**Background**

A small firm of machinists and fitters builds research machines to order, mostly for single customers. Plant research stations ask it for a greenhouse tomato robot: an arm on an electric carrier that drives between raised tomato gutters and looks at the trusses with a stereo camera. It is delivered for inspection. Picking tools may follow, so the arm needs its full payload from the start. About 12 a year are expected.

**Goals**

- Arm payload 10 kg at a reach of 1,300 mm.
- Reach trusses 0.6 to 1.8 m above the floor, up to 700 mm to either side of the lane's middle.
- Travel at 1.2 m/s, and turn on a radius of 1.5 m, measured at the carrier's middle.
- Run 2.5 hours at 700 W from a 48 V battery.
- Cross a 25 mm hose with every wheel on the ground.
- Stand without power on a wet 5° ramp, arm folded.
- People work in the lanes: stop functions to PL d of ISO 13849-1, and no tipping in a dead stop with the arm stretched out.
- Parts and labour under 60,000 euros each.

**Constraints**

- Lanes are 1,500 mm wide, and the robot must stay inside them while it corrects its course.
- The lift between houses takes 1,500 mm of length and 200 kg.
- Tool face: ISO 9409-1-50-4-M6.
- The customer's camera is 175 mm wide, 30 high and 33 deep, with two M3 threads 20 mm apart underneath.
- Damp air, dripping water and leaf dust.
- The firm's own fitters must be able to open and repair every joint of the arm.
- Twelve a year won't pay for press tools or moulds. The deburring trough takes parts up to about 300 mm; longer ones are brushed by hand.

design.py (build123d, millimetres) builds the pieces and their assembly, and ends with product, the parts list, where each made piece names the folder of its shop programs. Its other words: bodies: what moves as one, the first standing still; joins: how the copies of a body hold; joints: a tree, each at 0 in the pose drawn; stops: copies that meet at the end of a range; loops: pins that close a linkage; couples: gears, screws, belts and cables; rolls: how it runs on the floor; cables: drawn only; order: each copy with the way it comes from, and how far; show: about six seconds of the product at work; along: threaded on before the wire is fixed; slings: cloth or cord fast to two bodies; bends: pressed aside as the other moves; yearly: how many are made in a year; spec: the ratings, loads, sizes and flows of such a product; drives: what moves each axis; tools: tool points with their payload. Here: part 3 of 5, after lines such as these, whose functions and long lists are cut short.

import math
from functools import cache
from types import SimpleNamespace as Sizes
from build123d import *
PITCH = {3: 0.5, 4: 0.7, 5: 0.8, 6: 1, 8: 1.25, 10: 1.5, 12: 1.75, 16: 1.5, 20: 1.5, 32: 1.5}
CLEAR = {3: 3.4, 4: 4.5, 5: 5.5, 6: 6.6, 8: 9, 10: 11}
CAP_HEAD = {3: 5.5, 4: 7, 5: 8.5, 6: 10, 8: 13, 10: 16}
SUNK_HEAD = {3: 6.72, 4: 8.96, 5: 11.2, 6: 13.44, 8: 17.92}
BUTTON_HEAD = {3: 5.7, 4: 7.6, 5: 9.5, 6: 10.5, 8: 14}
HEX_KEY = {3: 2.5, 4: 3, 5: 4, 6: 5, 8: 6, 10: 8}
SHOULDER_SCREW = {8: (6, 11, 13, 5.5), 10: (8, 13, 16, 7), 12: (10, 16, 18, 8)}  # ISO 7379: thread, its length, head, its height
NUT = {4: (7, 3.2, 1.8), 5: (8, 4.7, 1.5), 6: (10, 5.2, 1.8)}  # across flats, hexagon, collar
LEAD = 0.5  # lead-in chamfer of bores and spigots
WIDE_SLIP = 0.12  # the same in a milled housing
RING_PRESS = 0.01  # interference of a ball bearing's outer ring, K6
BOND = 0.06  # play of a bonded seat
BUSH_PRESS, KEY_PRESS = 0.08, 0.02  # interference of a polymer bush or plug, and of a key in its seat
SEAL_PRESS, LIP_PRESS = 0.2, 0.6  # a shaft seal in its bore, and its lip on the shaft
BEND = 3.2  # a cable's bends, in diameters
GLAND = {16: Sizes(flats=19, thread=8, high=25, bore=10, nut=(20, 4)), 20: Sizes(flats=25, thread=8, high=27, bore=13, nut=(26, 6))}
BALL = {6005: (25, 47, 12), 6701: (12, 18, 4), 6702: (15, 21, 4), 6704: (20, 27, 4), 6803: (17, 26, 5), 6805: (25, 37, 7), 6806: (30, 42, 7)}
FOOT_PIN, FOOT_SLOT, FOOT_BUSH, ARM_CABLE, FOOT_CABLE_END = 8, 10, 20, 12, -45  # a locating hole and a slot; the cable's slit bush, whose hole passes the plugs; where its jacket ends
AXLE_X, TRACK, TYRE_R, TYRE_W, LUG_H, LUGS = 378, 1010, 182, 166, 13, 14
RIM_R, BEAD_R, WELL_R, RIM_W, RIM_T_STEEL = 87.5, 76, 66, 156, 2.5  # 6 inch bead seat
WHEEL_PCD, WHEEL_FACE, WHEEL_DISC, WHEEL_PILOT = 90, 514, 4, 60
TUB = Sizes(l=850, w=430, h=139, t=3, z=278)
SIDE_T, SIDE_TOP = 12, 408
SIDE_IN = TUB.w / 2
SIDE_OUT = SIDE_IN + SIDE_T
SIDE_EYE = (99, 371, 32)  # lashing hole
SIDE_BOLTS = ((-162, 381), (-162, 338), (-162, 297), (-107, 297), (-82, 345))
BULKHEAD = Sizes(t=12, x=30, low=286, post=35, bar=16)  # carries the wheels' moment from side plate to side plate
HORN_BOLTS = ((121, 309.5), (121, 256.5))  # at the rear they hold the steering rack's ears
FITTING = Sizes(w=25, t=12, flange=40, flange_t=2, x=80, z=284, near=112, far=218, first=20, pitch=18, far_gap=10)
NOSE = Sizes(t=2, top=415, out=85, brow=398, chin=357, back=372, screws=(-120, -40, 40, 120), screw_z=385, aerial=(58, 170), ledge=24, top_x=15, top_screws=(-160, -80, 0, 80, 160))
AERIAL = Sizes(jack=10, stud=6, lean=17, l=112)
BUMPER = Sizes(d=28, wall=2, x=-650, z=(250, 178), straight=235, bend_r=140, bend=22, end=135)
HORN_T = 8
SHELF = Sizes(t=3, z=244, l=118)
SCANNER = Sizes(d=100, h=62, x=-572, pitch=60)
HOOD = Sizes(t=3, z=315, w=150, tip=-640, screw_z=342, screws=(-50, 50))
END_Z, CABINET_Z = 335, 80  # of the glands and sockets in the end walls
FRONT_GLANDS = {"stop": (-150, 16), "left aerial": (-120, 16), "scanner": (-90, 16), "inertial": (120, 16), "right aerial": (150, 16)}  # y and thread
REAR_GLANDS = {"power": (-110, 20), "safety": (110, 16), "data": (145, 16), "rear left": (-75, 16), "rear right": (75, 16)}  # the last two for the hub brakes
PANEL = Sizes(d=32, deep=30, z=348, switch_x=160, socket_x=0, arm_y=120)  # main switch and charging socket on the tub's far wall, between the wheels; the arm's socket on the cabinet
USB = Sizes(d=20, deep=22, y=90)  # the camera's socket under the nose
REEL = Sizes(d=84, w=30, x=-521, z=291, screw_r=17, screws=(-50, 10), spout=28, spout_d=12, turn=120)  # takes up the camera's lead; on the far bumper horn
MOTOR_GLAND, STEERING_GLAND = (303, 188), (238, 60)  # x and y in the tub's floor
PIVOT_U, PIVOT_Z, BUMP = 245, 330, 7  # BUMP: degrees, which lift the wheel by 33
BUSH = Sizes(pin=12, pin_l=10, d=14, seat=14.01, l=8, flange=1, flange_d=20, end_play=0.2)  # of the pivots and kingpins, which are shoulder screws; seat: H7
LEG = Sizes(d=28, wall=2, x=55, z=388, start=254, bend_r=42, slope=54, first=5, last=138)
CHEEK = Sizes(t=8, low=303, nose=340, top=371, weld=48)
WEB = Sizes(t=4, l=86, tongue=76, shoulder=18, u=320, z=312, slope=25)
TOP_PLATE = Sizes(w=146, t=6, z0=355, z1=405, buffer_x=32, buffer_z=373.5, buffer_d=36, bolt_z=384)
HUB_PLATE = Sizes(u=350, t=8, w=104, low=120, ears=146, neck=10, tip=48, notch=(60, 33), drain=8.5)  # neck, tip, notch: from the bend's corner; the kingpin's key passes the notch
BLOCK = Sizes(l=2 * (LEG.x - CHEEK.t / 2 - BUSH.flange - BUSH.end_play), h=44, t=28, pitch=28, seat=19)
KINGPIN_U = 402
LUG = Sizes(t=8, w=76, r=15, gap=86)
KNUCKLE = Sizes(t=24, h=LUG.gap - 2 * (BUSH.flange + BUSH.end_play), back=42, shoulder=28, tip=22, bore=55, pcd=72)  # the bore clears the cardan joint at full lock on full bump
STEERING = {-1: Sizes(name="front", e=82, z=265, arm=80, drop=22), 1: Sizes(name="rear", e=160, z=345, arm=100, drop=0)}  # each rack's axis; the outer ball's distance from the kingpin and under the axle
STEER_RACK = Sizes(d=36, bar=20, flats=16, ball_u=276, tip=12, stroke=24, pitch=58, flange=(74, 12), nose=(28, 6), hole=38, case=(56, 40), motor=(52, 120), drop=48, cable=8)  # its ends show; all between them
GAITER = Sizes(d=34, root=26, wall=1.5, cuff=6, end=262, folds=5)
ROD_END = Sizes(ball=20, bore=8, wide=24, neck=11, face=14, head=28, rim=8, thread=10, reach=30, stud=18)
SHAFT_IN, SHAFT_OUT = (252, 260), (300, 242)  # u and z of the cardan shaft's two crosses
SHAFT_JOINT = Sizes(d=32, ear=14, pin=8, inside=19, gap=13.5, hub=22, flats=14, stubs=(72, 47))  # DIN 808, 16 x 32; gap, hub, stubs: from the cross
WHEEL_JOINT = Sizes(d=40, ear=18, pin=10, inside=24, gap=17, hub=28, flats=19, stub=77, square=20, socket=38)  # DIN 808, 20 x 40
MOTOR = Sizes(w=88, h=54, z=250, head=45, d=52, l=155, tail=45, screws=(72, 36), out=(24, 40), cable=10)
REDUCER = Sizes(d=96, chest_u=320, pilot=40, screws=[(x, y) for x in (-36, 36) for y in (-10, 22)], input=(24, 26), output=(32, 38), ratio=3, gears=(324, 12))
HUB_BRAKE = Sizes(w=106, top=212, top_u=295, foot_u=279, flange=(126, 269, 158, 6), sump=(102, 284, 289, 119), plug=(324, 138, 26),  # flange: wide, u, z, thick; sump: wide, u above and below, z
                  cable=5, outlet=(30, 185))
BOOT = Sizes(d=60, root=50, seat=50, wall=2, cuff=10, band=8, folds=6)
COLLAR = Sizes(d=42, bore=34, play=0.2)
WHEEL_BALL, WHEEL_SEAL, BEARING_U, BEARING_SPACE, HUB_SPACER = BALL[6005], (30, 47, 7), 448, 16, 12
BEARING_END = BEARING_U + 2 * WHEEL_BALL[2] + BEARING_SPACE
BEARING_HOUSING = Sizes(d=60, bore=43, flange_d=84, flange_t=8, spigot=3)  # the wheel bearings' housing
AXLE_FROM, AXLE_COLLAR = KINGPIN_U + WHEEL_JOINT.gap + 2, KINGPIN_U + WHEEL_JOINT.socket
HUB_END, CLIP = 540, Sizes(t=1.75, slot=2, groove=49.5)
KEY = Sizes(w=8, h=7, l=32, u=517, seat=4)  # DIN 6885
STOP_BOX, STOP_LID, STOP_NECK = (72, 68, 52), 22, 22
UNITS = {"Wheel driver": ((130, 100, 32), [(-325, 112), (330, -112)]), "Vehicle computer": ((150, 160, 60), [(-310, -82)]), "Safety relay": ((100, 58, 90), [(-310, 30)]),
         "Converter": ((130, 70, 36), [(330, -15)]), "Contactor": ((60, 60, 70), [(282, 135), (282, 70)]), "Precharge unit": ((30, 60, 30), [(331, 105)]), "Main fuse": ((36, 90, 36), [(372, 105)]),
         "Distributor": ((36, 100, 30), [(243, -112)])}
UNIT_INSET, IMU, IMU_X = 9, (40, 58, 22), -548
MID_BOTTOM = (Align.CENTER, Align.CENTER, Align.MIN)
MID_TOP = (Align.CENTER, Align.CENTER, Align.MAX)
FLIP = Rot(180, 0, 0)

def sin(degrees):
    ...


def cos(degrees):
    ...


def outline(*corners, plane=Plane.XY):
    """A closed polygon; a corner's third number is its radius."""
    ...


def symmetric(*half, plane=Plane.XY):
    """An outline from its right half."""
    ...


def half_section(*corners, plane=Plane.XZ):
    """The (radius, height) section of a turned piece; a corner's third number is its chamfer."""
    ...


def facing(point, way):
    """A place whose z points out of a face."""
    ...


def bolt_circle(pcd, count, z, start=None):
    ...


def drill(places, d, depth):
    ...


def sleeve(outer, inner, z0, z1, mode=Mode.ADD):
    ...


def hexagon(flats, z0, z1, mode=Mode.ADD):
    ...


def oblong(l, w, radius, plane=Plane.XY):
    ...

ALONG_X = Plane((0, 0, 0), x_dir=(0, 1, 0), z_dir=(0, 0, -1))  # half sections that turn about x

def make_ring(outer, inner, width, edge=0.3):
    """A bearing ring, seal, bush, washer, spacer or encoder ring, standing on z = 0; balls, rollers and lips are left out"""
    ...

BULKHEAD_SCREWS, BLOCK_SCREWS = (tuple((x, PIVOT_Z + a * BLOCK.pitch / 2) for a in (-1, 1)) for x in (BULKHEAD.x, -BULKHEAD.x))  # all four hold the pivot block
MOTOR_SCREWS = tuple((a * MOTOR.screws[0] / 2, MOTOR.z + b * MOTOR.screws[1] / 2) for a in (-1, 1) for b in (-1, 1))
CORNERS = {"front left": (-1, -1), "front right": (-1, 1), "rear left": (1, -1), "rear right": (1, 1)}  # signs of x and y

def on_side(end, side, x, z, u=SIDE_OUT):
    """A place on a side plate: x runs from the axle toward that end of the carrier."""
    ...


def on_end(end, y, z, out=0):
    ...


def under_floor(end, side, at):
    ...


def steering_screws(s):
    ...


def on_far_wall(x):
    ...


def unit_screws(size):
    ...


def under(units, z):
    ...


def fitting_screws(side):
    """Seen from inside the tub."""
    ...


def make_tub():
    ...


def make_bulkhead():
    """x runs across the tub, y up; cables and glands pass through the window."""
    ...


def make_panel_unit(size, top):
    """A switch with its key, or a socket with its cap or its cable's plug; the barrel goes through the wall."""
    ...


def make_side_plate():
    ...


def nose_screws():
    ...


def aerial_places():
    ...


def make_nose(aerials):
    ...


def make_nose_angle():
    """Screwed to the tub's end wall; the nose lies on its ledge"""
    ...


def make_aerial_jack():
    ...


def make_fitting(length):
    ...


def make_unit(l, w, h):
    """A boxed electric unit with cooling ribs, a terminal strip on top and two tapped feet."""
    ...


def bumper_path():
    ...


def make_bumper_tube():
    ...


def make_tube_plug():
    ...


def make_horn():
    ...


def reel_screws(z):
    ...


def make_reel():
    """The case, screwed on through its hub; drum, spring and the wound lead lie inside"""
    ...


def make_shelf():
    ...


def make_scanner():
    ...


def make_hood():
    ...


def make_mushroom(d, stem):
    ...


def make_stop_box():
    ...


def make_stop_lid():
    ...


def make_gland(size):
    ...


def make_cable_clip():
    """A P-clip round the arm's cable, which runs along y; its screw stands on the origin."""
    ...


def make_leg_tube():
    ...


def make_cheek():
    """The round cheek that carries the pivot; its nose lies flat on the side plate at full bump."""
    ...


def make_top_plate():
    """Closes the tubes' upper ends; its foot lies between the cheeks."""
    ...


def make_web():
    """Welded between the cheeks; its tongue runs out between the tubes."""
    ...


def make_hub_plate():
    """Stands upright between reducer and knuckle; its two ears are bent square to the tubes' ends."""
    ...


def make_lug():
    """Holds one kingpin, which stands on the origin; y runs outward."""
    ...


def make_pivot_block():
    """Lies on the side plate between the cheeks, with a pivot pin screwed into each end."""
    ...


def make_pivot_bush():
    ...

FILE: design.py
def make_rod_end():
    """The stud points to +x. The jam nut is drawn as one piece with it"""
    p, r = ROD_END, ROD_END.thread / 2
    with BuildPart() as end:
        Cylinder(p.head / 2, p.rim)
        revolve(half_section((0, p.head / 2 - 2), (r, p.head / 2 - 2), (r, p.reach - r), (1.6 * r, p.reach - r), (1.6 * r, p.reach), (r, p.reach), (r, p.reach + p.stud), (0, p.reach + p.stud), plane=ALONG_X), Axis.X)
        Sphere(p.ball / 2 + 0.05, mode=Mode.SUBTRACT)
    return end.part


def make_rod_ball():
    """Its long necks let the rod end tilt by 28 degrees."""
    p, half = ROD_END, ROD_END.wide / 2
    neck = [(p.neck / 2, half - 3), (p.face / 2, half - 1.5), (p.face / 2, half), (0, half)]
    with BuildPart() as ball:
        Sphere(p.ball / 2)
        revolve(half_section(*neck, *[(r, -z) for r, z in neck[::-1]]), Axis.Z)
        Hole(p.bore / 2 + 0.05)
    return ball.part


RACK_HALF = SIDE_IN - HORN_T
RACK_CASE = (STEER_RACK.motor[1] - STEER_RACK.case[1]) / 2  # where its motor meets its gear case


def rack_threads():
    return [facing((0, a * STEER_RACK.pitch / 2, b * RACK_HALF), (0, 0, b)) for a in (-1, 1) for b in (-1, 1)]


def make_steering_rack():
    """The housing runs along z, with a flange at each end; gear case and motor hang under it."""
    p = STEER_RACK
    with BuildPart() as rack:
        Cylinder(p.d / 2 - 1, 2 * RACK_HALF)
        Cylinder(p.nose[0] / 2, 2 * (RACK_HALF + p.nose[1]))
        for z in (-RACK_HALF, RACK_HALF - p.flange[1]):
            extrude(oblong(p.d, p.flange[0], 12, Plane.XY.offset(z)), p.flange[1])
        extrude(oblong(p.case[0], p.case[0] + p.drop, 20, Plane((0, -p.drop / 2, RACK_CASE))), p.case[1])
        with Locations((0, -p.drop, RACK_CASE)):
            Cylinder(p.motor[0] / 2, p.motor[1], align=MID_TOP)
        Hole(p.bar / 2 + 0.05)
        drill(rack_threads(), 6, p.flange[1])
    return rack.part


def bar_threads():
    return [facing((STEER_RACK.flats / 2, 0, a * STEER_RACK.ball_u), (1, 0, 0)) for a in (-1, 1)]


def make_rack_bar():
    p = STEER_RACK
    with BuildPart() as bar:
        Cylinder(p.bar / 2, 2 * (p.ball_u + p.tip))
        with Locations(*[(a * (p.flats + p.bar) / 2, 0, b * p.ball_u) for a in (-1, 1) for b in (-1, 1)]):
            Box(p.bar, p.bar, 2 * p.tip, mode=Mode.SUBTRACT)
        drill(bar_threads(), ROD_END.bore, p.flats)
    return bar.part


def make_gaiter():
    g, start = GAITER, RACK_HALF + STEER_RACK.nose[1]
    nose, bar, pitch = STEER_RACK.nose[0] / 2 + g.wall, STEER_RACK.bar / 2 + g.wall, (g.end - g.cuff - start) / (2 * g.folds)
    skin = [(nose, RACK_HALF), (nose, start), *[((g.d if k % 2 else g.root) / 2, start + k * pitch) for k in range(1, 2 * g.folds)], (bar, g.end - g.cuff), (bar, g.end)]
    with BuildPart() as gaiter:
        revolve(half_section(*skin, *[(r - g.wall, u) for r, u in skin[::-1]]), Axis.Z)
    return gaiter.part


def make_rack_ear():
    """Holds one end of the rear steering rack behind the side plate; it lies in (e, z)"""
    s, (x, high), (x, low) = STEERING[1], *HORN_BOLTS
    with BuildPart() as ear:
        extrude(outline((x - 13, low - 13, 8), (x + 12, low - 13, 8), (s.e + 27, s.z - 38, 20), (s.e + 27, s.z + 40, 18), (s.e - 27, s.z + 40, 18), (s.e - 27, s.z, 8), (x - 13, high + 12, 8)), HORN_T, dir=(0, 0, 1))
        drill([Pos(s.e, s.z, HORN_T)], STEER_RACK.hole, HORN_T)
        drill([Pos(*at, HORN_T) for at in steering_screws(s)], CLEAR[6], HORN_T)
        drill([Pos(*at, HORN_T) for at in HORN_BOLTS], 8, HORN_T)
    return ear.part


# ---- Wheel drive and wheel. z is u; motor, boot and reducer are drawn at their height
MOTOR_AXIS = MOTOR.z - (MOTOR.h - MOTOR.d) / 2
SHAFT_SPAN = math.dist(SHAFT_IN, SHAFT_OUT)
SHAFT_SLOPE = math.degrees(math.asin((SHAFT_IN[1] - SHAFT_OUT[1]) / SHAFT_SPAN))


def motor_screws(u):
    return [Pos(x, z, u) for x, z in MOTOR_SCREWS]


def make_gear_motor():
    """A flat gear head with its output near the upper edge; the motor's tail holds its encoder."""
    face, r = SIDE_IN - MOTOR.head, MOTOR.d / 2
    with BuildPart() as motor:
        extrude(oblong(MOTOR.w, MOTOR.h, 6, Plane((0, MOTOR.z, face))), MOTOR.head)
        with Locations((0, MOTOR_AXIS, face)):
            Cylinder(r, MOTOR.l - MOTOR.tail, align=MID_TOP)
            Cylinder(r - 1, MOTOR.l, align=MID_TOP)
        drill([Pos(0, SHAFT_IN[1], SIDE_IN)], MOTOR.out[0] + 0.2, MOTOR.out[1] + 0.2)
        drill(motor_screws(SIDE_IN), 6, 16)
    return motor.part


def make_hollow_shaft(d, length, flats):
    """Of a gear head or a reducer: it takes a hexagon stub, and ends on z = 0."""
    with BuildPart() as shaft:
        Cylinder(d / 2, length, align=MID_TOP)
        hexagon(flats + BOND, -length, 0, Mode.SUBTRACT)
    return shaft.part


def reducer_shafts():
    """Input and output: height, u of the outer end, diameter, length, hexagon, and the pitch diameter of the gear."""
    pinion = 2 * (SHAFT_OUT[1] - TYRE_R) / (1 + REDUCER.ratio)
    return ((SHAFT_OUT[1], SHAFT_OUT[0] + SHAFT_JOINT.hub + REDUCER.input[1], *REDUCER.input, SHAFT_JOINT.flats, pinion),
            (TYRE_R, HUB_PLATE.u + HUB_PLATE.t, *REDUCER.output, WHEEL_JOINT.flats, pinion * REDUCER.ratio))


def make_reducer_shaft(end, d, length, flats, pitch_d):
    """The gear is drawn as its pitch cylinder"""
    with BuildPart() as shaft:
        with Locations((0, 0, end)):
            add(make_hollow_shaft(d, length, flats))
        sleeve(pitch_d - 0.2, d - 1, REDUCER.gears[0], sum(REDUCER.gears))
    return shaft.part


def make_fork(c, length):
    """Half a cardan joint: the cross's pins lie on x, and the hub runs down to that length."""
    with BuildPart() as fork:
        with BuildSketch(Plane.YZ):
            with Locations((0, -c.gap / 2)):
                SlotCenterToCenter(c.gap, c.ear, rotation=90)
            Circle(c.pin / 2 + 0.03, mode=Mode.SUBTRACT)
        extrude(amount=c.d, both=True)
        Box(c.inside, c.d, 2 * c.d, mode=Mode.SUBTRACT)
        with Locations((0, 0, -c.gap)):
            Box(2 * c.d, 2 * c.d, length - c.gap, align=MID_TOP)
        Cylinder(c.d / 2, 3 * length, rotation=(0, 0, 90), mode=Mode.INTERSECT)
    return fork.part


def make_stub_fork(c, length):
    with BuildPart() as fork:
        add(make_fork(c, c.hub))
        hexagon(c.flats, -length, -c.hub)
        chamfer(fork.faces().sort_by(Axis.Z)[0].edges(), 1)
    return fork.part


def make_socket_fork(c):
    with BuildPart() as fork:
        add(make_fork(c, c.socket))
        Box(c.square + BOND, c.square + BOND, 2 * c.socket, mode=Mode.SUBTRACT)
    return fork.part


def make_double_fork(c):
    with BuildPart() as forks:
        with Locations(FLIP, Pos(0, 0, SHAFT_SPAN)):
            add(make_fork(c, SHAFT_SPAN / 2))
    return forks.part


def make_cross(c):
    """Its needle cups are drawn as its pins"""
    with BuildPart() as cross:
        Box(c.ear - 1, c.ear - 1, c.ear - 1)
        with Locations(Rot(90, 0, 0), Rot(0, 90, 0)):
            Cylinder(c.pin / 2 + 1.5, c.inside - 0.1)
            Cylinder(c.pin / 2, c.d - 2)
    return cross.part


def make_boot_collar():
    spigot, seat, bore, end = (COLLAR.d - COLLAR.play) / 2, BOOT.seat / 2, COLLAR.bore / 2, SIDE_OUT + BOOT.cuff
    with BuildPart() as collar:
        revolve(half_section((bore, SIDE_IN), (spigot, SIDE_IN, LEAD), (spigot, SIDE_OUT), (seat, SIDE_OUT), (seat, end, 1), (bore, end, LEAD)), Axis.Z)
    return collar.part


def make_boot():
    """From the collar on the side plate down to the reducer's neck. It is moulded straight, and drawn as it lies"""
    first, last, count = Vector(0, SHAFT_IN[1], SIDE_OUT + BOOT.cuff), Vector(0, SHAFT_OUT[1], REDUCER.chest_u - BOOT.cuff), 2 * BOOT.folds
    cuff, long = BOOT.seat + 2 * BOOT.wall, Vector(0, 0, BOOT.cuff)
    folds = [(first + (last - first) * (k / count), BOOT.d if k % 2 else BOOT.root) for k in range(1, count)]
    with BuildPart() as boot:
        for wall, mode in ((0, Mode.ADD), (BOOT.wall + SEAL_PRESS, Mode.SUBTRACT)):
            for middle, d in ((first - long, cuff), (first, cuff), *folds, (last, cuff), (last + long, cuff)):
                with BuildSketch(Plane(middle)):
                    Circle(d / 2 - wall)
            loft(ruled=True, mode=mode)
    return boot.part


def reducer_screws(u):
    return [Pos(x, TYRE_R + y, u) for x, y in REDUCER.screws]


def gear_chest():
    """Round the wheel and round the pinion, with straight flanks between."""
    low, high, centres = REDUCER.d / 2, BOOT.d / 2, SHAFT_OUT[1] - TYRE_R
    flank = math.degrees(math.asin((low - high) / centres))
    with BuildSketch(Plane((0, TYRE_R, REDUCER.chest_u))) as chest:
        add(symmetric((low * cos(flank), low * sin(flank)), (high * cos(flank), centres + high * sin(flank))))
        Circle(low)
        with Locations((0, centres)):
            Circle(high)
    return chest.sketch


def make_hub_brake():
    """An angular case round the lower half of a rear reducer; the sump is bolted under its flange, with a plug on each side."""
    p, face = HUB_BRAKE, HUB_PLATE.u
    (flange_w, flange_u, flange_z, flange_t), (sump_w, above, below, floor), (plug_u, plug_z, plug_d) = p.flange, p.sump, p.plug
    with BuildPart() as case:
        extrude(outline((face, flange_z), (face, p.top), (p.top_u, p.top, 4), (p.foot_u, flange_z), plane=Plane.ZY), p.w / 2, both=True)
        extrude(outline((face, flange_z), (above, flange_z), (below, floor, 5), (face, floor, 5), plane=Plane.ZY), sump_w / 2, both=True)
        flange = Plane((0, flange_z, (flange_u + face) / 2), x_dir=(1, 0, 0), z_dir=(0, 1, 0))
        extrude(oblong(flange_w, face - flange_u, 6, flange), flange_t)
        with Locations(Location(flange)):
            with GridLocations((flange_w + p.w) / 2, 32, 2, 3):
                Cylinder(CAP_HEAD[4] / 2, flange_t + 4, align=MID_BOTTOM)  # heads of the sump's screws
        with Locations(facing((0, plug_z, plug_u), (1, 0, 0))):
            Cylinder(plug_d / 2, sump_w + 8)
        with BuildSketch(Plane((0, plug_z, plug_u), z_dir=(1, 0, 0))):
            RegularPolygon(plug_d / 3, 6)
        extrude(amount=sump_w / 2 + 9, both=True)
        extrude(gear_chest(), face - REDUCER.chest_u, dir=(0, 0, 1), mode=Mode.SUBTRACT)
        drill([Pos(0, TYRE_R, REDUCER.chest_u)], REDUCER.output[0] + 0.2, 1)
        drill([Pos(0, SHAFT_OUT[1], REDUCER.chest_u)], BOOT.d + 6, REDUCER.chest_u - p.foot_u)  # room for the boot
    return case.part


def make_reducer():
    """A flat gear case, with the boot's neck on its inner face and a pilot on its outer one."""
    p, face = REDUCER, HUB_PLATE.u
    with BuildPart() as case:
        extrude(gear_chest(), face - p.chest_u, dir=(0, 0, 1))
        with Locations((0, SHAFT_OUT[1], p.chest_u)):
            Cylinder(BOOT.seat / 2, BOOT.cuff, align=MID_TOP)
        with Locations((0, TYRE_R, face)):
            Cylinder(p.pilot / 2, HUB_PLATE.t, align=MID_BOTTOM)
        drill([Pos(0, SHAFT_OUT[1], SHAFT_OUT[0] + SHAFT_JOINT.hub + LEAD)], SHAFT_JOINT.d + 4, SHAFT_JOINT.gap)
        for z, end, d, length, flats, pitch_d in reducer_shafts():
            drill([Pos(0, z, end + 0.1)], d + 0.2, length + 0.2)
            drill([Pos(0, z, sum(p.gears) + 0.2)], pitch_d + 1, p.gears[1] + 0.4)
        drill(reducer_screws(face), 6, 13)
    return case.part


def make_bearing_housing():
    p, face, seat = BEARING_HOUSING, KINGPIN_U + KNUCKLE.t / 2, (WHEEL_BALL[1] - RING_PRESS) / 2
    spigot, back, end = (KNUCKLE.bore - WIDE_SLIP) / 2, face + p.flange_t, BEARING_END + CLIP.slot + WHEEL_SEAL[2] + 1
    with BuildPart() as housing:
        revolve(half_section((p.bore / 2, face - p.spigot, LEAD), (spigot, face - p.spigot, LEAD), (spigot, face), (p.flange_d / 2, face, LEAD), (p.flange_d / 2, back, LEAD), (p.d / 2, back), (p.d / 2, end, 1), (seat, end, LEAD),
                             (seat, BEARING_END + CLIP.slot), (CLIP.groove / 2, BEARING_END + CLIP.slot), (CLIP.groove / 2, BEARING_END), (seat, BEARING_END), (seat, BEARING_U), (p.bore / 2, BEARING_U)), Axis.Z)
        drill(bolt_circle(KNUCKLE.pcd, 4, back), CLEAR[6], p.flange_t)
    return housing.part


def make_circlip():
    """DIN 472 for a bore of 47, as it sits in its groove."""
    r = CLIP.groove / 2
    with BuildPart() as clip:
        with BuildSketch():
            Circle(r)
            with Locations((0, -0.9)):
                Circle(r - 3.5, mode=Mode.SUBTRACT)
            with Locations(*[(x, 4.4 - r) for x in (-6, 6)]):
                Circle(3)
                Circle(1.25, mode=Mode.SUBTRACT)  # for the pliers
            Rectangle(7.3, 2 * r, align=(Align.CENTER, Align.MAX), mode=Mode.SUBTRACT)
        extrude(amount=CLIP.t)
    return clip.part


KEYWAY_TOP = WHEEL_BALL[0] / 2 + KEY.h - KEY.seat + 0.3
KEY_PLANE = Plane((WHEEL_BALL[0] / 2 - KEY.seat, 0, KEY.u), x_dir=(0, 0, 1), z_dir=(1, 0, 0))


def make_axle():
    """Its square end lies in the cardan joint's fork."""
    r, end = WHEEL_BALL[0] / 2, HUB_END - 2
    with BuildPart() as axle:
        revolve(half_section((0, AXLE_FROM), (r, AXLE_FROM, 1), (r, AXLE_COLLAR), (15, AXLE_COLLAR, LEAD), (15, BEARING_U), (r, BEARING_U), (r, end, LEAD), (0, end)), Axis.Z)
        with BuildSketch(Plane.XY.offset(AXLE_FROM)):
            Circle(r + 1)
            Rectangle(WHEEL_JOINT.square, WHEEL_JOINT.square, mode=Mode.SUBTRACT)
        extrude(amount=AXLE_COLLAR - AXLE_FROM, mode=Mode.SUBTRACT)
        with BuildSketch(KEY_PLANE):
            SlotOverall(KEY.l, KEY.w)
        extrude(amount=KEY.h, mode=Mode.SUBTRACT)
        drill([Pos(0, 0, end)], 8, 20)
    return axle.part


def make_key():
    with BuildPart() as piece:
        with BuildSketch():
            SlotOverall(KEY.l, KEY.w + KEY_PRESS)
        extrude(amount=KEY.h)
    return piece.part


def make_hub():
    back, bore, pilot = BEARING_END + HUB_SPACER, WHEEL_BALL[0] / 2 + 0.01, WHEEL_PILOT / 2 - 0.1
    with BuildPart() as hub:
        revolve(half_section((bore, back, LEAD), (23, back, LEAD), (23, WHEEL_FACE - 12), (56, WHEEL_FACE - 12, 1), (56, WHEEL_FACE, 1), (pilot, WHEEL_FACE), (pilot, WHEEL_FACE + 7, 1), (24, WHEEL_FACE + 7),
                             (21, HUB_END, 1), (bore, HUB_END, LEAD)), Axis.Z)
        with Locations((0, 0, back)):
            Box(KEYWAY_TOP, KEY.w, HUB_END - back, align=(Align.MIN, Align.CENTER, Align.MIN), mode=Mode.SUBTRACT)
        drill(bolt_circle(WHEEL_PCD, 4, WHEEL_FACE, 0), 10, 12)
    return hub.part


def rim_line(t=0):
    """The rim's outer face, or t under it, from the wheel's middle plane outward."""
    half = RIM_W / 2
    return [(WELL_R - t, 38 + t), (BEAD_R - 5 - t, 44 + t), (BEAD_R - 5 - t, 52 + t), (BEAD_R - t, 57 + t), (BEAD_R - t, half - 9 + t), (RIM_R - 3 - t / 2, half - 7 + t), (RIM_R, half - RIM_T_STEEL + t)]


def make_rim():
    """z = 0 is the wheel's middle plane."""
    outer, inner, face = rim_line(), rim_line(RIM_T_STEEL), WHEEL_FACE - TRACK / 2
    with BuildPart() as rim:
        revolve(half_section(*outer, *inner[::-1], *[(r, -z) for r, z in inner], *[(r, -z) for r, z in outer[::-1]]), Axis.Z)
        sleeve(2 * WELL_R - 2, WHEEL_PILOT, face, face + WHEEL_DISC)
        drill(bolt_circle(WHEEL_PCD, 4, face + WHEEL_DISC, 0), CLEAR[10], WHEEL_DISC)
    return rim.part


def make_valve():
    with BuildPart() as valve:
        revolve(half_section((0, 0), (6, 0), (4, 10), (3.5, 20), (4.5, 20), (4.5, 29, 1), (0, 29)), Axis.Z)
    return valve.part


def make_tyre():
    half, crown, bead = TYRE_W / 2, TYRE_R - LUG_H, RIM_W / 2 - 9

    def both_sides(points):
        return outline(*points, *[(p[0], -p[1], *p[2:]) for p in points[::-1]], plane=Plane.XZ)

    with BuildPart() as lug:
        extrude(outline((-42, -3), (-27, -7), (5, 34), (40, half - 5), (19, half - 5), (-12, 38), plane=Plane.YZ.offset(140)), 50, dir=(1, 0, 0))
        revolve(half_section((TYRE_R, -10), (TYRE_R, 22), (TYRE_R - 6, half), (TYRE_R + 20, half), (TYRE_R + 20, -10)), Axis.Z, mode=Mode.SUBTRACT)
    with BuildPart() as tyre:
        revolve(both_sides([(BEAD_R, bead), (RIM_R - 3, bead + 2), (RIM_R + 0.5, bead + 6.5), (118, half + 1, 60), (145, half - 0.8), (146, half + 1), (150, half + 1), (152, half - 2), (crown - 5, half - 18, 25), (crown, 20, 150)]), Axis.Z)
        add([row.rotate(Axis.Z, (k + shift) * 360 / LUGS).mirror(Plane.XY) for row, shift in ((lug.part.mirror(Plane.XY), 0), (lug.part, 0.5)) for k in range(LUGS)])
        revolve(both_sides([(BEAD_R - 1, bead - 9), (118, half - 7, 50), (crown - 13, half - 22, 22), (crown - 7, 10)]), Axis.Z, mode=Mode.SUBTRACT)
    return tyre.part


# ---- Screws and nuts
def make_screw(kind, size, length):
    r, key = size / 2, HEX_KEY[size]
    with BuildPart() as screw:
        revolve(half_section((0, -length), (r, -length, 0.1 * size), (r, 0), (0, 0)), Axis.Z)
        if kind == "ISO4762":
            revolve(half_section((0, 0), (CAP_HEAD[size] / 2, 0), (CAP_HEAD[size] / 2, size, 0.1 * size), (0, size)), Axis.Z)
            hexagon(key, size / 2, size, Mode.SUBTRACT)
        elif kind == "ISO4017":
            hexagon(1.6 * size, 0, 0.64 * size)
        elif kind == "ISO7380":
            head, high = BUTTON_HEAD[size] / 2, 0.55 * size
            revolve(outline((0, 0), (head, 0), (head, 0.15 * high), (0.72 * head, 0.75 * high), (0.44 * head, high), (0, high), plane=Plane.XZ), Axis.Z)
            hexagon(0.65 * size, 0.2 * size, high, Mode.SUBTRACT)
        else:
            Cone(r, SUNK_HEAD[size] / 2, SUNK_HEAD[size] / 2 - r, align=MID_TOP)
            hexagon(0.65 * size, -0.4 * size, 0, Mode.SUBTRACT)
    return screw.part


def make_shoulder_screw(d, length):
    size, thread, head, high = SHOULDER_SCREW[d]
    with BuildPart() as screw:
        revolve(half_section((0, -length - thread), (size / 2, -length - thread, LEAD), (size / 2, -length), (d / 2 - 0.02, -length), (d / 2 - 0.02, 0), (head / 2, 0), (head / 2, high, LEAD), (0, high)), Axis.Z)
        hexagon(d / 2, 0.4 * high, high, Mode.SUBTRACT)
    return screw.part


def make_nut(size, flats, high, collar):
    with BuildPart() as nut:
        hexagon(flats, 0, high)
        if collar:
            Cylinder(0.44 * flats, high + collar, align=MID_BOTTOM)
        Hole(size / 2)
    return nut.part


def make_dowel(d, length):
    with BuildPart() as dowel:
        revolve(half_section((0, 0), (d / 2, 0, LEAD), (d / 2, length, LEAD), (0, length)), Axis.Z)
    return dowel.part


# ---- The robot as it is put together: every copy with its body, its joins and its step of the order
pieces, makers, places, bodies = {}, {}, {}, {"frame": []}
joins, joints, loops, couples, drives, stops, bends, slings, cables = [], [], [], [], [], [], [], [], []
UP, DOWN = (0, 0, 1), (0, 0, -1)
ALUMINIUM, PROFILE, SHEET, STEEL, STRONG_STEEL = "aluminium 6061-T6", "aluminium 6063-T6", "aluminium 5052-H32", "mild steel S235", "structural steel S355"
BLACK, WHITE, GREY, BLUE, SLATE = "#1c1d20 paint", "#e6e7e8 paint", "#8b8a8a paint", "#a6c6e2 paint", "#3c414e paint"
SCREW_NAMES = {"ISO4762": "Cap screw", "ISO7380": "Button screw", "ISO10642": "Countersunk screw", "ISO4017": "Hexagon bolt"}


def xyz(v):
    return [round(c, 4) for c in (v.position if isinstance(v, Location) else Vector(v))]


def way_of(at, local=UP):
    return (at * Pos(*local)).position - at.position


def made(name, material, finish, maker, *sizes):
    pieces[name], makers[name] = {"folder": name.lower().replace(" ", "_"), "material": material, "finish": finish}, (maker, sizes)
    return name


def bought(name, sold_as, maker, *sizes, **more):
    pieces[name], makers[name] = {"bought": sold_as, **more}, (maker, sizes)
    return name


def threads(at, size, length, male=False, pitch=None):
    return [{"male": male, "d": size, "pitch": pitch or PITCH[size], "from": xyz(p), "to": xyz(p * Pos(0, 0, -length))} for p in at]


def put(name, body, at):
    places.setdefault(name, []).append(at)
    bodies.setdefault(body, []).append(copy := f"{name}-{len(places[name])}")
    return copy


def step(copy, way=None, travel=0, **more):
    return {"put": [copy] if isinstance(copy, str) else list(copy), **({"from": xyz(way), "travel": travel} if way else {}), **more}


def group(name, steps, way=None, travel=0):
    return [{"group": name, "steps": steps}, step("@" + name, way, travel)]


def fit(name, body, spots, travel):
    """Copies that go in along their own z; those with one direction share a step."""
    by_way = {}
    for at in spots:
        by_way.setdefault(tuple(xyz(way_of(at))), []).append(put(name, body, at))
    return [step(copies, way, travel) for way, copies in by_way.items()]


def screws(kind, size, length, body, spots, ahead=2):
    """Screws in tapped holes are set with medium thread locker, which also seals the holes that go through. Cap screws are of class 12.9, in zinc flake."""
    return fit(bought(f"{SCREW_NAMES[kind]} M{size}x{length}", f"{kind} M{size}x{length}" + " 12.9" * (kind == "ISO4762"), make_screw, kind, size, length, finish="zinc steel"), body, spots, length + ahead)


def nuts(size, body, spots, grip):
    return fit(bought(f"Lock nut M{size}", f"ISO10511 M{size}", make_nut, size, *NUT[size], finish="zinc steel"), body, [at * Pos(0, 0, -grip) * FLIP for at in spots], 14)


def bolts(kind, size, length, spots, grip):
    return screws(kind, size, length, "frame", spots) + nuts(size, "frame", spots, grip)


def small_spacers(length, spots):
    return fit(bought(f"Small spacer {length}", f"aluminium spacer 4.5 x 10 x {length}", make_ring, 10, CLEAR[4], length, material="aluminium", finish="aluminium", grams=round(0.17 * length, 1)), "frame", spots, 10)


def cable_bush(hole, bore, length, at, wall):
    bush = bought(f"Cable bush {hole}", f"slit rubber cable bush for a {hole} hole, bore {bore}", make_ring, hole + 0.6, bore, length, 0.6, material="rubber EPDM", finish="black rubber", grams=2)
    steps = fit(bush, "frame", [at], length + 10)
    joins.append([steps[0]["put"][0], wall, "press"])
    return steps


def panel_nut(name, size, flats, high, at, pitch=1.5):
    sold_as = f"lock nut M{size} x {pitch:g} for glands and panel units"
    return fit(bought(name, sold_as, make_nut, size, flats, high, 0, material="brass", finish="nickel", grams=round(size * high / 10), threads=threads([Pos(0, 0, high)], size, high, pitch=pitch)), "frame", [at * FLIP], PANEL.deep)


def gland(size, at, wall=0):
    """For one cable; the sealing insert is left out"""
    large = {"material": "PA6", "finish": "black plastic", "grams": 11, "threads": threads([Pos()], size, GLAND[size].thread, True)}
    name = bought("Cable gland", "GLAND M16", make_gland, size) if size == 16 else bought("Large cable gland", "cable gland M20 x 1.5 for 7 to 13 mm, IP68", make_gland, size, **large)
    return fit(name, "frame", [at], 12) + (panel_nut("Gland nut" if size == 16 else "Large gland nut", size, *GLAND[size].nut, at * Pos(0, 0, -wall)) if wall else [])


def panel_unit(name, sold_as, size, top, at, wall):
    barrel = bought(name, sold_as, make_panel_unit, size, top, material="PA6", finish="black plastic", grams=round(size.d ** 2 / 14), threads=threads([Pos()], size.d, size.deep, True))
    return fit(barrel, "frame", [at], size.deep + 2) + panel_nut(*(("Panel nut", size.d, 38, 5) if size is PANEL else ("Large gland nut", size.d, *GLAND[size.d].nut)), at * Pos(0, 0, -wall))


def ball_bearing(number, at, inner_body, outer_body):
    """Each is of the sealed kind, 2RS."""
    bore, outside, wide = BALL[number]
    race, listed = bore + 0.32 * (outside - bore), number in (6005, 6803, 6805)
    rings = []
    for ring, body, outer, inner, edge in (("inner", inner_body, race, bore, 0.1), ("outer", outer_body, outside, race + 0.4, 0.3)):
        more = {} if listed else {"material": "bearing steel", "finish": "bright steel", "grams": round((outer ** 2 - inner ** 2) * wide / 210, 1)}
        sold_as = f"BEARING {number}" if listed else f"sealed thin ball bearing {number}-2RS, {bore} x {outside} x {wide}"
        rings.append(put(bought(f"Bearing {number} {ring} ring", sold_as, make_ring, outer, inner, wide, edge, **more), body, at))
    return rings


def hinge(name, on, moves, at, axis, **more):
    joints.append({"name": name, "type": "hinge", "on": on, "moves": moves, "at": xyz(at), "axis": xyz(axis), **more})


def close_loop(first, second, at, axis, **more):
    loops.append({"between": [first, second], "at": xyz(at), "axis": xyz(axis), **more})


def cable(d, *route, finish="black rubber"):
    """route: (body, point) or (body, point, direction), from end to end."""
    points = [Vector(xyz(r[1])) for r in route]
    runs = [(b - a).normalized() for a, b in zip(points, points[1:])]
    ways = [Vector(r[2]) if len(r) > 2 else a + b for r, a, b in zip(route, runs[:1] + runs, runs + runs[-1:])]
    cables.append({"d": d, "finish": finish, "through": [[r[0], xyz(p), xyz(w.normalized())] for r, p, w in zip(route, points, ways)]})


def bent(d, *route):
    """Straight runs, with each corner bent round at BEND diameters. route: (body, corner), from end to end."""
    points = [Vector(xyz(p)) for body, p in route]
    found = [(route[0][0], points[0], points[1] - points[0])]
    for (body, corner), a, b, c in zip(route[1:], points, points[1:], points[2:]):
        u, v = (b - a).normalized(), (c - b).normalized()
        half, r = u.get_angle(v) / 2, BEND * d
        run = r * sin(half) / cos(half)
        found += [(body, b - u * run, u), (body, b + (v - u).normalized() * (r / cos(half) - r), u + v), (body, b + v * run, v)] if half > 1 else [(body, b, u + v)]
    return found + [(route[-1][0], points[-1], points[-1] - points[-2])]


def lead(d, *route, **more):
    cable(d, *bent(d, *route), **more)


def on_frame(*points):
    return [("frame", p) for p in points]


def upright_plane(x, y, x_way):
    """For a flat piece that stands along the carrier, its y up."""
    return Location(Plane((x, y, 0), x_dir=(x_way, 0, 0), z_dir=(0, -x_way, 0)))


def unit(name, size):
    sold_as, finish, grams = {
        "Wheel driver": ("twin brushless servo drive 48 V, 2 x 20 A peak, CAN, with brake outputs and two-channel inputs for safe torque off, safe stop, safely limited speed and safe direction", "#2b4f86 paint", 450),
        "Vehicle computer": ("fanless computer 24 V 60 W with CAN, Ethernet, USB and WLAN", "dark grey paint", 1900),
        "Safety relay": ("configurable safety relay 24 V, PL d: two-channel inputs for stop, scanner, tilt and arm folded, instant and delayed outputs, outputs for safe speed and scanner field, watched reset and feedback loop", "#e0c21c plastic", 300),
        "Converter": ("DC converter 48 V to 24 V, 240 W, with fused outputs", "aluminium", 500), "Contactor": ("DC contactor 48 V 150 A with mirror contact, coil 24 V", "black plastic", 400),
        "Precharge unit": ("precharge unit 48 V: relay, resistor 22 ohm 25 W and voltage monitor", "#b89a4a paint", 90),
        "Main fuse": ("fuse block 58 V with fuses of 100 A, 25 A and 10 A", "black plastic", 130), "Distributor": ("distribution block 58 V with fuses of 40 A, 40 A and 50 A and a minus bar", "black plastic", 160),
        "Arm supply": ("DC supply 48 V to 48 V, 30 A, 60 A for 3 s, with brake chopper at 56 V, coated boards", "aluminium", 2600), "Arm computer": ("robot control computer 24 V 30 W, coated boards", "dark grey paint", 700),
        "Safety board": ("safety controller 24 V, PL d, with stop inputs, arm bus and its watchdog, two-channel safe position output, and two force-guided contacts 60 V 2 A in series for the brake line, behind a quick 1 A fuse; coated boards", "#2d6b3c plastic", 350), "Brake resistor": ("brake resistor 1.8 ohm 200 W, 2 kW for 3 s", "#b89a4a paint", 350),
        "Inertial sensor": ("inertial sensor 24 V, IP67, with two-channel safe tilt output, PL d, set to 2.5 degrees", "#7e2a24 paint", 70)}[name]
    return bought(name, sold_as, make_unit, *size, material="aluminium", finish=finish, grams=grams, threads=threads(unit_screws(size), 4, 9))


def fit_units(units, at, wall):
    """Each turns its terminal strip toward the middle."""
    steps = [step([put(unit(name, size), "frame", at * Pos(x, y, wall) * Rot(0, 0, 180 * (x > 0))) for name, (size, spots) in units.items() for x, y in spots], UP, 220)]
    return steps + screws("ISO7380", 4, 8, "frame", [at * p for p in under(units, 0)])


def nose_place(end):
    return Pos(end * TUB.l / 2, 0, 0) * Rot(0, 0, 90 - 90 * end)


AERIALS = [nose_place(-1) * at for at in aerial_places()]


CLIPS = [Location(Plane((x, SIDE_IN + FITTING.far_gap + FITTING.t, FITTING.z + FITTING.first + FITTING.pitch), x_dir=UP, z_dir=(0, 1, 0))) for x in (-FITTING.x, FITTING.x)]

def build_tub():
    steps = [step(put(made("Tub", SHEET, WHITE, make_tub), "frame", Pos(0, 0, TUB.z)))]
    steps += [s for end, side in CORNERS.values() for s in gland(20, under_floor(end, side, MOTOR_GLAND), TUB.t)] + [s for end in STEERING for s in gland(16, under_floor(end, 1, STEERING_GLAND), TUB.t)]
    for end, name, ways_in in ((-1, "Front nose", FRONT_GLANDS), (1, "Rear nose", REAR_GLANDS)):
        at = nose_place(end)
        nose = [step(put(made("Nose angle", SHEET, WHITE, make_nose_angle), "frame", at)), step(put(made(name, SHEET, WHITE, make_nose, end < 0), "frame", at), UP, 60)]
        nose += bolts("ISO7380", 4, 10, [at * p for p in nose_screws()], 2 * NOSE.t)
        if end < 0:
            jack = bought("Aerial jack", "sealed bulkhead jack for a rod aerial, with its coaxial lead", make_aerial_jack, material="brass", finish="nickel", grams=9,
                          threads=threads([Pos()], AERIAL.jack, 10, True, 0.75) + threads([Pos(0, 0, 9)], AERIAL.stud, 6, True, 0.75))
            nose += fit(jack, "frame", AERIALS, 15) + [s for p in AERIALS for s in panel_nut("Jack nut", AERIAL.jack, 14, 3, p * Pos(0, 0, -NOSE.t), 0.75)]
        steps += [s for y, size in ways_in.values() for s in gland(size, on_end(end, y, END_Z), TUB.t)] + group(name.lower(), nose, UP, 80)
        screwed, nutted = bolts("ISO7380", 5, 12, [on_end(end, y, NOSE.screw_z, -TUB.t) * FLIP for y in NOSE.screws], TUB.t + NOSE.t)
        steps += [screwed, step(nutted["put"], path=[[45 * end, 0, 0], [0, 0, -110]])]  # the nuts come up from under the nose
    steps += panel_unit("Main switch", "two-pole battery main switch 60 V 100 A with key, sealed, barrel M32", PANEL, "key", on_far_wall(PANEL.switch_x), TUB.t)
    steps += panel_unit("Charging socket", "charging socket 60 V 20 A with cap, sealed, barrel M32", PANEL, "cap", on_far_wall(PANEL.socket_x), TUB.t)
    for side, name, length, gap in ((-1, "Short accessory rail", FITTING.near, 0), (1, "Long accessory rail", FITTING.far, FITTING.far_gap)):
        if gap:
            steps += small_spacers(gap, [at * Pos(0, 0, -TUB.t) * FLIP for at in fitting_screws(side)])
        steps += [step([put(made(name, PROFILE, WHITE, make_fitting, length), "frame", Pos(x, side * (SIDE_IN + gap + FITTING.t / 2), FITTING.z) * Rot(0, 0, 90 - 90 * side)) for x in (-FITTING.x, FITTING.x)], (0, side, 0), 20)]
        steps += screws("ISO7380", 4, 20 if gap else 12, "frame", fitting_screws(side))
    hood = [step(put(made("Scanner hood", SHEET, BLACK, make_hood), "frame", Pos())), step(put(unit("Inertial sensor", IMU), "frame", Pos(IMU_X, 0, HOOD.z + HOOD.t)), UP, 30)]
    hood += screws("ISO7380", 4, 8, "frame", [Pos(IMU_X, 0, HOOD.z) * at for at in unit_screws(IMU)])
    steps += group("hood", hood, DOWN, 150) + bolts("ISO7380", 5, 16, [on_end(-1, y, HOOD.screw_z, -TUB.t) * FLIP for y in HOOD.screws], TUB.t + HOOD.t)
    steps += fit_units(UNITS, Pos(0, 0, TUB.z), TUB.t) + build_axle(-1) + build_axle(1)
    steps += panel_unit("Camera socket", "sealed USB 3 panel socket, barrel M20, with the plug of its lead", USB, "plug", on_end(-1, USB.y, END_Z), TUB.t)
    clip = bought("Cable clip", f"nylon P-clip for a {ARM_CABLE} mm cable, hole 4.5", make_cable_clip, material="PA6", finish="black plastic", grams=2)
    return steps + fit(clip, "frame", CLIPS, 10) + screws("ISO7380", 4, 10, "frame", [at * Pos(0, 0, 3) for at in CLIPS])


def tube_plug():
    return bought("Tube plug", "ribbed plug for 28 x 2 tube", make_tube_plug, material="LDPE", finish="black plastic", grams=3)


REEL_AT = upright_plane(REEL.x, SIDE_IN - HORN_T, 1) * Pos(0, REEL.z, 0)


def build_bumper():
    shelf = put(made("Scanner shelf", STEEL, BLACK, make_shelf), "frame", Pos(SCANNER.x, 0, SHELF.z))
    horns = [put(made("Bumper horn", STEEL, BLACK, make_horn), "frame", upright_plane(0, y, 1)) for y in (HORN_T - SIDE_IN, SIDE_IN)]
    steps, plugs, path = [step(shelf), step(horns[0], (0, -1, 0), 20), step(horns[1], (0, 1, 0), 20)], [], bumper_path()
    joins.extend([shelf, horn, "weld"] for horn in horns)  # MIG fillet welds
    for z in BUMPER.z:
        tube = put(made("Bumper tube", STEEL, "#2c2e30 paint", make_bumper_tube), "frame", Pos(BUMPER.x, 0, z))
        steps.append(step(tube, (-1, 0, 0), 60))
        joins.extend([tube, horn, "weld"] for horn in horns)
        for t, way in ((0, -1), (1, 1)):
            plugs += fit(tube_plug(), "frame", [Pos(BUMPER.x, 0, z) * facing(path @ t, (path % t) * way)], 15)
            joins.append([plugs[-1]["put"][0], tube, "press"])
    at = Pos(SCANNER.x, 0, SHELF.z)
    scanner = bought("Laser scanner", "safety laser scanner 270 deg, PL d, 24 V 4 W, two switched fields, two safe outputs and Ethernet", make_scanner, material="PC", finish="black plastic", grams=600, threads=threads([p * FLIP for p in bolt_circle(SCANNER.pitch, 4, 0)], 5, 9))
    steps += plugs + fit(scanner, "frame", [at * Pos(0, 0, SHELF.t)], 80) + screws("ISO7380", 5, 10, "frame", [at * p * FLIP for p in bolt_circle(SCANNER.pitch, 4, 0)])
    reel = bought("Cable reel", "spring cable reel 84 x 30 without slip ring, USB 3 lead with locking plugs, 2.2 m pull-out at 1.5 N", make_reel, material="ABS", finish="black plastic", grams=280)
    steps += fit(reel, "frame", [REEL_AT], 40) + screws("ISO4762", 4, 35, "frame", [REEL_AT * p for p in reel_screws(REEL.w)])
    return steps


def shoulder_screw(d, length):
    size, thread = SHOULDER_SCREW[d][:2]
    return bought(f"Shoulder screw {d}x{length:g}", f"shoulder screw {d} x {length:g}, M{size}", make_shoulder_screw, d, length, material="alloy steel", finish="zinc steel", grams=round(d * d * (length + 2 * d) / 160),
                  threads=threads([Pos(0, 0, -length)], size, thread, True))


def spacer(outer, inner, length):
    return bought(f"Spacer {inner:g}x{outer}x{length}", f"steel spacer ring {inner:g} x {outer} x {length}", make_ring, outer, inner, length, material="steel", finish="zinc steel", grams=round((outer ** 2 - inner ** 2) * length / 162, 1))


def corner_place(end, side):
    """x runs along the carrier, y up, and z is u."""
    return Pos(end * AXLE_X, 0, 0) * Rot(0, 0, 90 + 90 * side) * Rot(90, 0, 0)


def plate_place(end, side, u, t):
    """For a flat piece that is drawn in (e, z), with its inner face at u."""
    return upright_plane(end * AXLE_X, side * (u + t * (end == side)), end)


def steering_rack(end):
    """The bought unit that steers both wheels of one axle; its bar ends its stroke inside it."""
    s, p = STEERING[end], STEER_RACK
    name, at = f"{s.name} steering", upright_plane(end * (AXLE_X + s.e), 0, -1) * Pos(0, s.z, 0)
    sold_as = f"electric steering rack 48 V 150 W with its servo drive, absolute encoder, CAN and safe torque off; stroke {2 * p.stroke}, 1200 N, 2000 N peak, 50 mm/s, with gaiters"
    housing = put(bought("Steering rack", sold_as, make_steering_rack, material="aluminium", finish=BLACK, grams=1350, threads=threads(rack_threads(), 6, p.flange[1])), "frame", at)
    bar = put(bought("Rack bar", sold_as, make_rack_bar, material="alloy steel", finish="blackened steel", grams=1050, threads=threads(bar_threads(), ROD_END.bore, p.flats)), name, at)
    gaiters = [put(bought("Rack gaiter", sold_as, make_gaiter, material="rubber CR", finish="black rubber", grams=12), name, at * turn) for turn in (FLIP, Pos())]
    joints.append({"name": name, "type": "slide", "on": "frame", "moves": name, "at": xyz(at), "axis": [0, -1, 0], "range": [-p.stroke, p.stroke], "after": {f"{s.name} {side} swing": 0 for side in ("left", "right")}})
    drives.append({"joint": name, "by": [housing, bar], "rated": 1200, "peak": 2000, "speed": 50})
    slings.extend([gaiter, "frame", name] for gaiter in gaiters)
    return [housing, bar, *gaiters]


def build_axle(end):
    """Both side plates with their gear motors, on the steering rack and, in front, the bumper. The whole is raised round the tub's end; bulkhead and pivot blocks then share their screws."""
    s, sides = STEERING[end], {name: side for name, (its_end, side) in CORNERS.items() if its_end == end}
    if end < 0:
        steps = build_bumper() + [step(steering_rack(end), (1, 0, 0), 60)]
    else:
        steps = [step(steering_rack(end))]
        for side in sides.values():
            steps += [step(put(made("Rack ear", ALUMINIUM, BLACK, make_rack_ear), "frame", plate_place(end, side, RACK_HALF, HORN_T)), (0, side, 0), 90)]
            steps += screws("ISO4762", 6, 20, "frame", [on_side(end, side, *at, SIDE_IN) for at in steering_screws(s)])
    on_tub, blocks = [], []
    for name, side in sides.items():
        face_on, out = corner_place(end, side), (0, side, 0)
        plate = put(made("Side plate", ALUMINIUM, BLACK, make_side_plate), "frame", plate_place(end, side, SIDE_IN, SIDE_T))
        collar = put(made("Boot collar", ALUMINIUM, "aluminium", make_boot_collar), "frame", face_on * Pos(0, SHAFT_IN[1], 0))
        sold_as = "brushless gear motor 52 mm, 48 V 400 W, 20 to 1, 13 N m, 30 N m peak, offset hollow output for a hexagon of 14, with safety encoder"
        motor = put(bought("Wheel gear motor", sold_as, make_gear_motor, material="aluminium", finish=BLACK, grams=1550, threads=threads(motor_screws(SIDE_IN), 6, 16)), "frame", face_on)
        output = bought("Wheel gear output", sold_as, make_hollow_shaft, *MOTOR.out, SHAFT_JOINT.flats, material="alloy steel", finish="bright steel", grams=90)
        output = put(output, f"{name} motor shaft", face_on * Pos(0, SHAFT_IN[1], SIDE_IN))
        joins.append([collar, plate, "glue"])
        hinge(f"{name} motor shaft", "frame", f"{name} motor shaft", face_on * Pos(0, SHAFT_IN[1], SIDE_IN), (0, -1, 0))
        drives.append({"joint": f"{name} wheel", "by": [motor, output], "rated": 35, "peak": 80, "speed": 450, "brake": end > 0})  # through the hub reducer and three cardan joints, at 90 per cent
        steps += group(f"{name} side plate", [step(plate), step(collar, out, 20), step([motor, output], (0, -side, 0), 20), *screws("ISO7380", 6, 25, "frame", [face_on * at for at in motor_screws(SIDE_OUT)])], out, 230)
        steps += screws("ISO7380", 8, 20, "frame", [on_side(end, side, *at) for at in HORN_BOLTS])
        if end < 0:
            steps += screws("ISO4762", 6, 30, "frame", [on_side(end, side, *at) for at in steering_screws(s)])
        on_tub += bolts("ISO7380", 6, 25, [on_side(end, side, x, z) for x, z in SIDE_BOLTS], SIDE_T + TUB.t)
        blocks += fit(made("Pivot block", ALUMINIUM, BLACK, make_pivot_block), "frame", [face_on * Pos(0, PIVOT_Z, SIDE_OUT)], 30)
        for length, spots in ((30, BLOCK_SCREWS), (45, BULKHEAD_SCREWS)):
            blocks += screws("ISO4762", 6, length, "frame", [on_side(end, side, *at, SIDE_OUT + BLOCK.seat) for at in spots])
    bulkhead = put(made("Bulkhead", ALUMINIUM, "aluminium", make_bulkhead), "frame", Location(Plane((end * (AXLE_X + BULKHEAD.x) - BULKHEAD.t / 2, 0, 0), x_dir=(0, 1, 0), z_dir=(1, 0, 0))))
    return group(f"{s.name} axle", steps, DOWN, 220) + on_tub + [step(bulkhead, UP, 140)] + blocks


def at_corner(piece, name):
    """The copy of a piece that each corner has once."""
    return f"{piece}-{list(CORNERS).index(name) + 1}"


def bush_places(face_on):
    """The inner faces of the two cheeks and of the two lugs, each looking along its pin toward the pin's head."""
    return ([face_on * facing((a * (LEG.x - CHEEK.t / 2), PIVOT_Z, PIVOT_U), (a, 0, 0)) for a in (-1, 1)], [face_on * facing((0, TYRE_R + a * LUG.gap / 2, KINGPIN_U), (0, a, 0)) for a in (-1, 1)])


def fit_pins(body, spots, travel, *aside):
    """Each pin is screwed home through its bush; aside: the way that it is brought from."""
    pin = shoulder_screw(BUSH.pin, BUSH.pin_l)
    return [step(put(pin, body, at * Pos(0, 0, BUSH.pin_l - BUSH.flange - BUSH.end_play)), path=[xyz(way_of(at) * travel), *aside]) for at in spots]


def build_weldment(name, end, side):
    """The swing arm, MIG welded, with its four bushes and, on the near front one, the stop button."""
    arm, face_on, out, inward = f"{name} swing arm", corner_place(end, side), (0, side, 0), (0, -side, 0)

    def side_on(x):  # x = u, y up
        return face_on * Pos(x, 0, 0) * Location(Plane.ZY)

    hub_plate = put(made("Hub plate", STRONG_STEEL, BLACK, make_hub_plate), arm, face_on)
    lugs = [put(made("Kingpin lug", STRONG_STEEL, BLACK, make_lug), arm, face_on * Pos(0, TYRE_R + z, KINGPIN_U) * Rot(90, 0, 0)) for z in (-LUG.gap / 2, LUG.gap / 2 + LUG.t)]
    cheeks = [put(made("Arm cheek", STEEL, "#34363a paint", make_cheek), arm, side_on(x + CHEEK.t / 2)) for x in (-LEG.x, LEG.x)]
    web = put(made("Arm web", STEEL, SLATE, make_web), arm, deck := face_on * Pos(0, WEB.z, WEB.u) * Rot(WEB.slope - 90, 0, 0))
    top = put(made("Spring plate", STEEL, BLACK, make_top_plate), arm, face_on * Pos(0, 0, LEG.start - TOP_PLATE.t))
    tubes = [put(made("Arm tube", STEEL, SLATE, make_leg_tube), arm, side_on(x)) for x in (-LEG.x, LEG.x)]
    steps = [step(hub_plate), step(lugs, out, 30), step(tubes, way_of(face_on, (0, sin(LEG.slope), -cos(LEG.slope))), 30), step(cheeks, inward, 90), step(web, way_of(deck, (0, 1, 0)), 100), step(top, inward, 40)]
    for cheek, tube, lug in zip(cheeks, tubes, lugs):
        joins.extend([a, b, "weld"] for a, b in ((tube, hub_plate), (lug, hub_plate), (cheek, web), (cheek, top), (cheek, tube), (tube, top)))
    bush = bought("Pivot bush", "flanged plain bush 12 x 14 x 9, flange 20, plastic", make_pivot_bush, material="acetal (POM)", finish="black plastic", grams=0.8)
    for seat, at in zip(cheeks + lugs, sum(bush_places(face_on), [])):
        steps += fit(bush, arm, [at * FLIP], 12)
        joins.append([steps[-1]["put"][0], seat, "press"])
    if (end, side) == (-1, -1):
        sold_as = "emergency stop station 72 x 68, 40 mm head, 2 NC"
        box = put(bought("Stop box", sold_as, make_stop_box, material="PC", finish="#3a3936 plastic", grams=80, threads=threads(unit_screws(STOP_BOX), 4, 9)), arm, deck)
        lid = put(bought("Stop box lid", sold_as, make_stop_lid, material="PC", finish="#e8d63a plastic", grams=50), arm, deck * Pos(0, 0, STOP_BOX[2] - STOP_LID))
        button = put(bought("Stop button", sold_as, make_mushroom, 40, 6, material="PA6", finish="#d8452f plastic", grams=20), arm, deck * Pos(0, 0, STOP_BOX[2] + STOP_NECK))
        steps += [step([box, lid, button], way_of(deck), 60)] + screws("ISO7380", 4, 12, arm, [deck * Pos(0, 0, -WEB.t) * at for at in unit_screws(STOP_BOX)])
        outlet, eye = deck * Pos(0, STOP_BOX[1] / 2, 16), [on_side(end, side, *SIDE_EYE[:2], u) for u in (SIDE_OUT + 22, SIDE_IN - 45)]
        lead(5, (arm, outlet), (arm, outlet * Pos(0, 15, 0)), (arm, face_on * Pos(0, 420, 290)), (arm, face_on * Pos(-SIDE_EYE[0], 415, 290)), *on_frame(*eye, *backward(through(-1, "stop", 33, 66)),
             (33 - TUB.l / 2, FRONT_GLANDS["stop"][0], 400), *onto("Safety relay", -17, 400)))
    return steps


def close_cardan(c, cross, fork, at):
    """The cross's two pins in the ears of its fork."""
    for a in (-1, 1):
        close_loop(cross, fork, at * Pos(a * (c.d + c.inside) / 4, 0, 0), way_of(at, (1, 0, 0)))


def build_drive_shaft(name, end, face_on, spin):
    """The hub reducer on the arm, and the cardan shaft in its boot. The shaft's inner stub slides in the gear motor as the arm swings."""
    arm, out, across, c = f"{name} swing arm", way_of(face_on), way_of(face_on, (1, 0, 0)), SHAFT_JOINT
    motor, stub, first, shaft, second, pinion, gear = (f"{name} {part}" for part in ("motor shaft", "plunge", "inner cross", "cardan shaft", "outer cross", "reducer input", "reducer output"))
    inner, outer = (face_on * Pos(0, z, u) for u, z in (SHAFT_IN, SHAFT_OUT))
    tilt, steel = Rot(SHAFT_SLOPE, 0, 0), {"material": "alloy steel", "finish": "bright steel"}
    sold_as = f"hub reducer, one spur stage {REDUCER.ratio} to 1, centres 60, 50 N m, 120 N m peak, hollow shafts for hexagons of 14 and 19, in oil"
    sold_as += "; with its spring-applied multi-disc brake, 50 N m, released by 24 V 15 W" * (end > 0)
    axle = STEERING[end].name.capitalize()
    case = put(bought(f"{axle} hub reducer", sold_as, make_reducer, material="aluminium", finish=BLACK, grams=450, threads=threads(reducer_screws(HUB_PLATE.u), 6, 13)), arm, face_on)
    fast = put(bought(f"{axle} reducer input", sold_as, make_reducer_shaft, *reducer_shafts()[0][1:], grams=80, **steel), pinion, face_on * Pos(0, SHAFT_OUT[1], 0))
    slow = put(bought(f"{axle} reducer output", sold_as, make_reducer_shaft, *reducer_shafts()[1][1:], grams=450, **steel), gear, spin)
    brake = [put(bought("Hub brake", sold_as, make_hub_brake, material="aluminium", finish="aluminium", grams=900), arm, face_on)] if end > 0 else []
    steps = [step([case, fast, slow, *brake], -out, 20)] + screws("ISO4762", 6, 20, arm, [face_on * at for at in reducer_screws(HUB_PLATE.u + HUB_PLATE.t)])

    sold_as = "double cardan shaft DIN 808, outside 32, needle bearings, hexagon stubs of 14, 60 N m"
    parts = [put(bought("Sliding fork", sold_as, make_stub_fork, c, c.stubs[0], grams=140, **steel), stub, inner),
             put(bought("Double fork", sold_as, make_double_fork, c, grams=190, **steel), shaft, inner * tilt * Rot(0, 0, 90)),
             *[put(bought("Shaft cross", sold_as, make_cross, c, grams=30, **steel), body, at * tilt) for body, at in ((first, inner), (second, outer))],
             put(bought("Fixed fork", sold_as, make_stub_fork, c, c.stubs[1], grams=105, **steel), pinion, outer * FLIP)]
    boot = put(bought("Shaft boot", "bellows boot for a drive shaft, cuffs 50, outside 60, 100 long", make_boot, material="rubber CR", finish="black rubber", grams=50), "frame", face_on)
    cuff = BOOT.seat + 2 * BOOT.wall
    clamp = bought("Boot clamp", f"stepless band clamp {cuff} x {BOOT.band}", make_ring, cuff + 1.6, cuff - 0.6, BOOT.band, 0.2, material="stainless steel", finish="stainless steel", grams=9)  # its ear is left out
    bands = [put(clamp, body, face_on * Pos(0, z, u + (BOOT.cuff - BOOT.band) / 2)) for body, z, u in (("frame", SHAFT_IN[1], SIDE_OUT), (arm, SHAFT_OUT[1], REDUCER.chest_u - BOOT.cuff))]
    joins.extend([[parts[-1], fast, "glue"], [boot, at_corner("Boot collar", name), "press"], [boot, case, "press"], *[[band, boot, "clamp"] for band in bands]])  # retaining compound holds the outer stub
    slings.append([boot, "frame", arm])
    fall = way_of(face_on, (0, SHAFT_OUT[1] - SHAFT_IN[1], REDUCER.chest_u - SIDE_OUT - 2 * BOOT.cuff)).normalized()
    steps += group(shaft, [step(parts), step(boot, fall, 130), step(bands[0], -out, 60), step(bands[1], out, 40)], -out, 30)

    hinge(gear, arm, gear, spin * Pos(0, 0, HUB_PLATE.u), (0, -1, 0))
    hinge(pinion, arm, pinion, outer * Pos(0, 0, c.hub), (0, -1, 0))
    couples.append({"follows": pinion, "drive": gear, "ratio": -REDUCER.ratio, "between": [fast, slow], "unit": True})
    hinge(second, pinion, second, outer, across)
    hinge(shaft, second, shaft, outer, way_of(outer * tilt, (0, 1, 0)))
    hinge(first, shaft, first, inner, way_of(inner * tilt, (0, 1, 0)))
    joints.append({"name": stub, "type": "slide", "on": motor, "moves": stub, "at": xyz(inner), "axis": xyz(out)})
    close_cardan(c, first, stub, inner)
    return steps
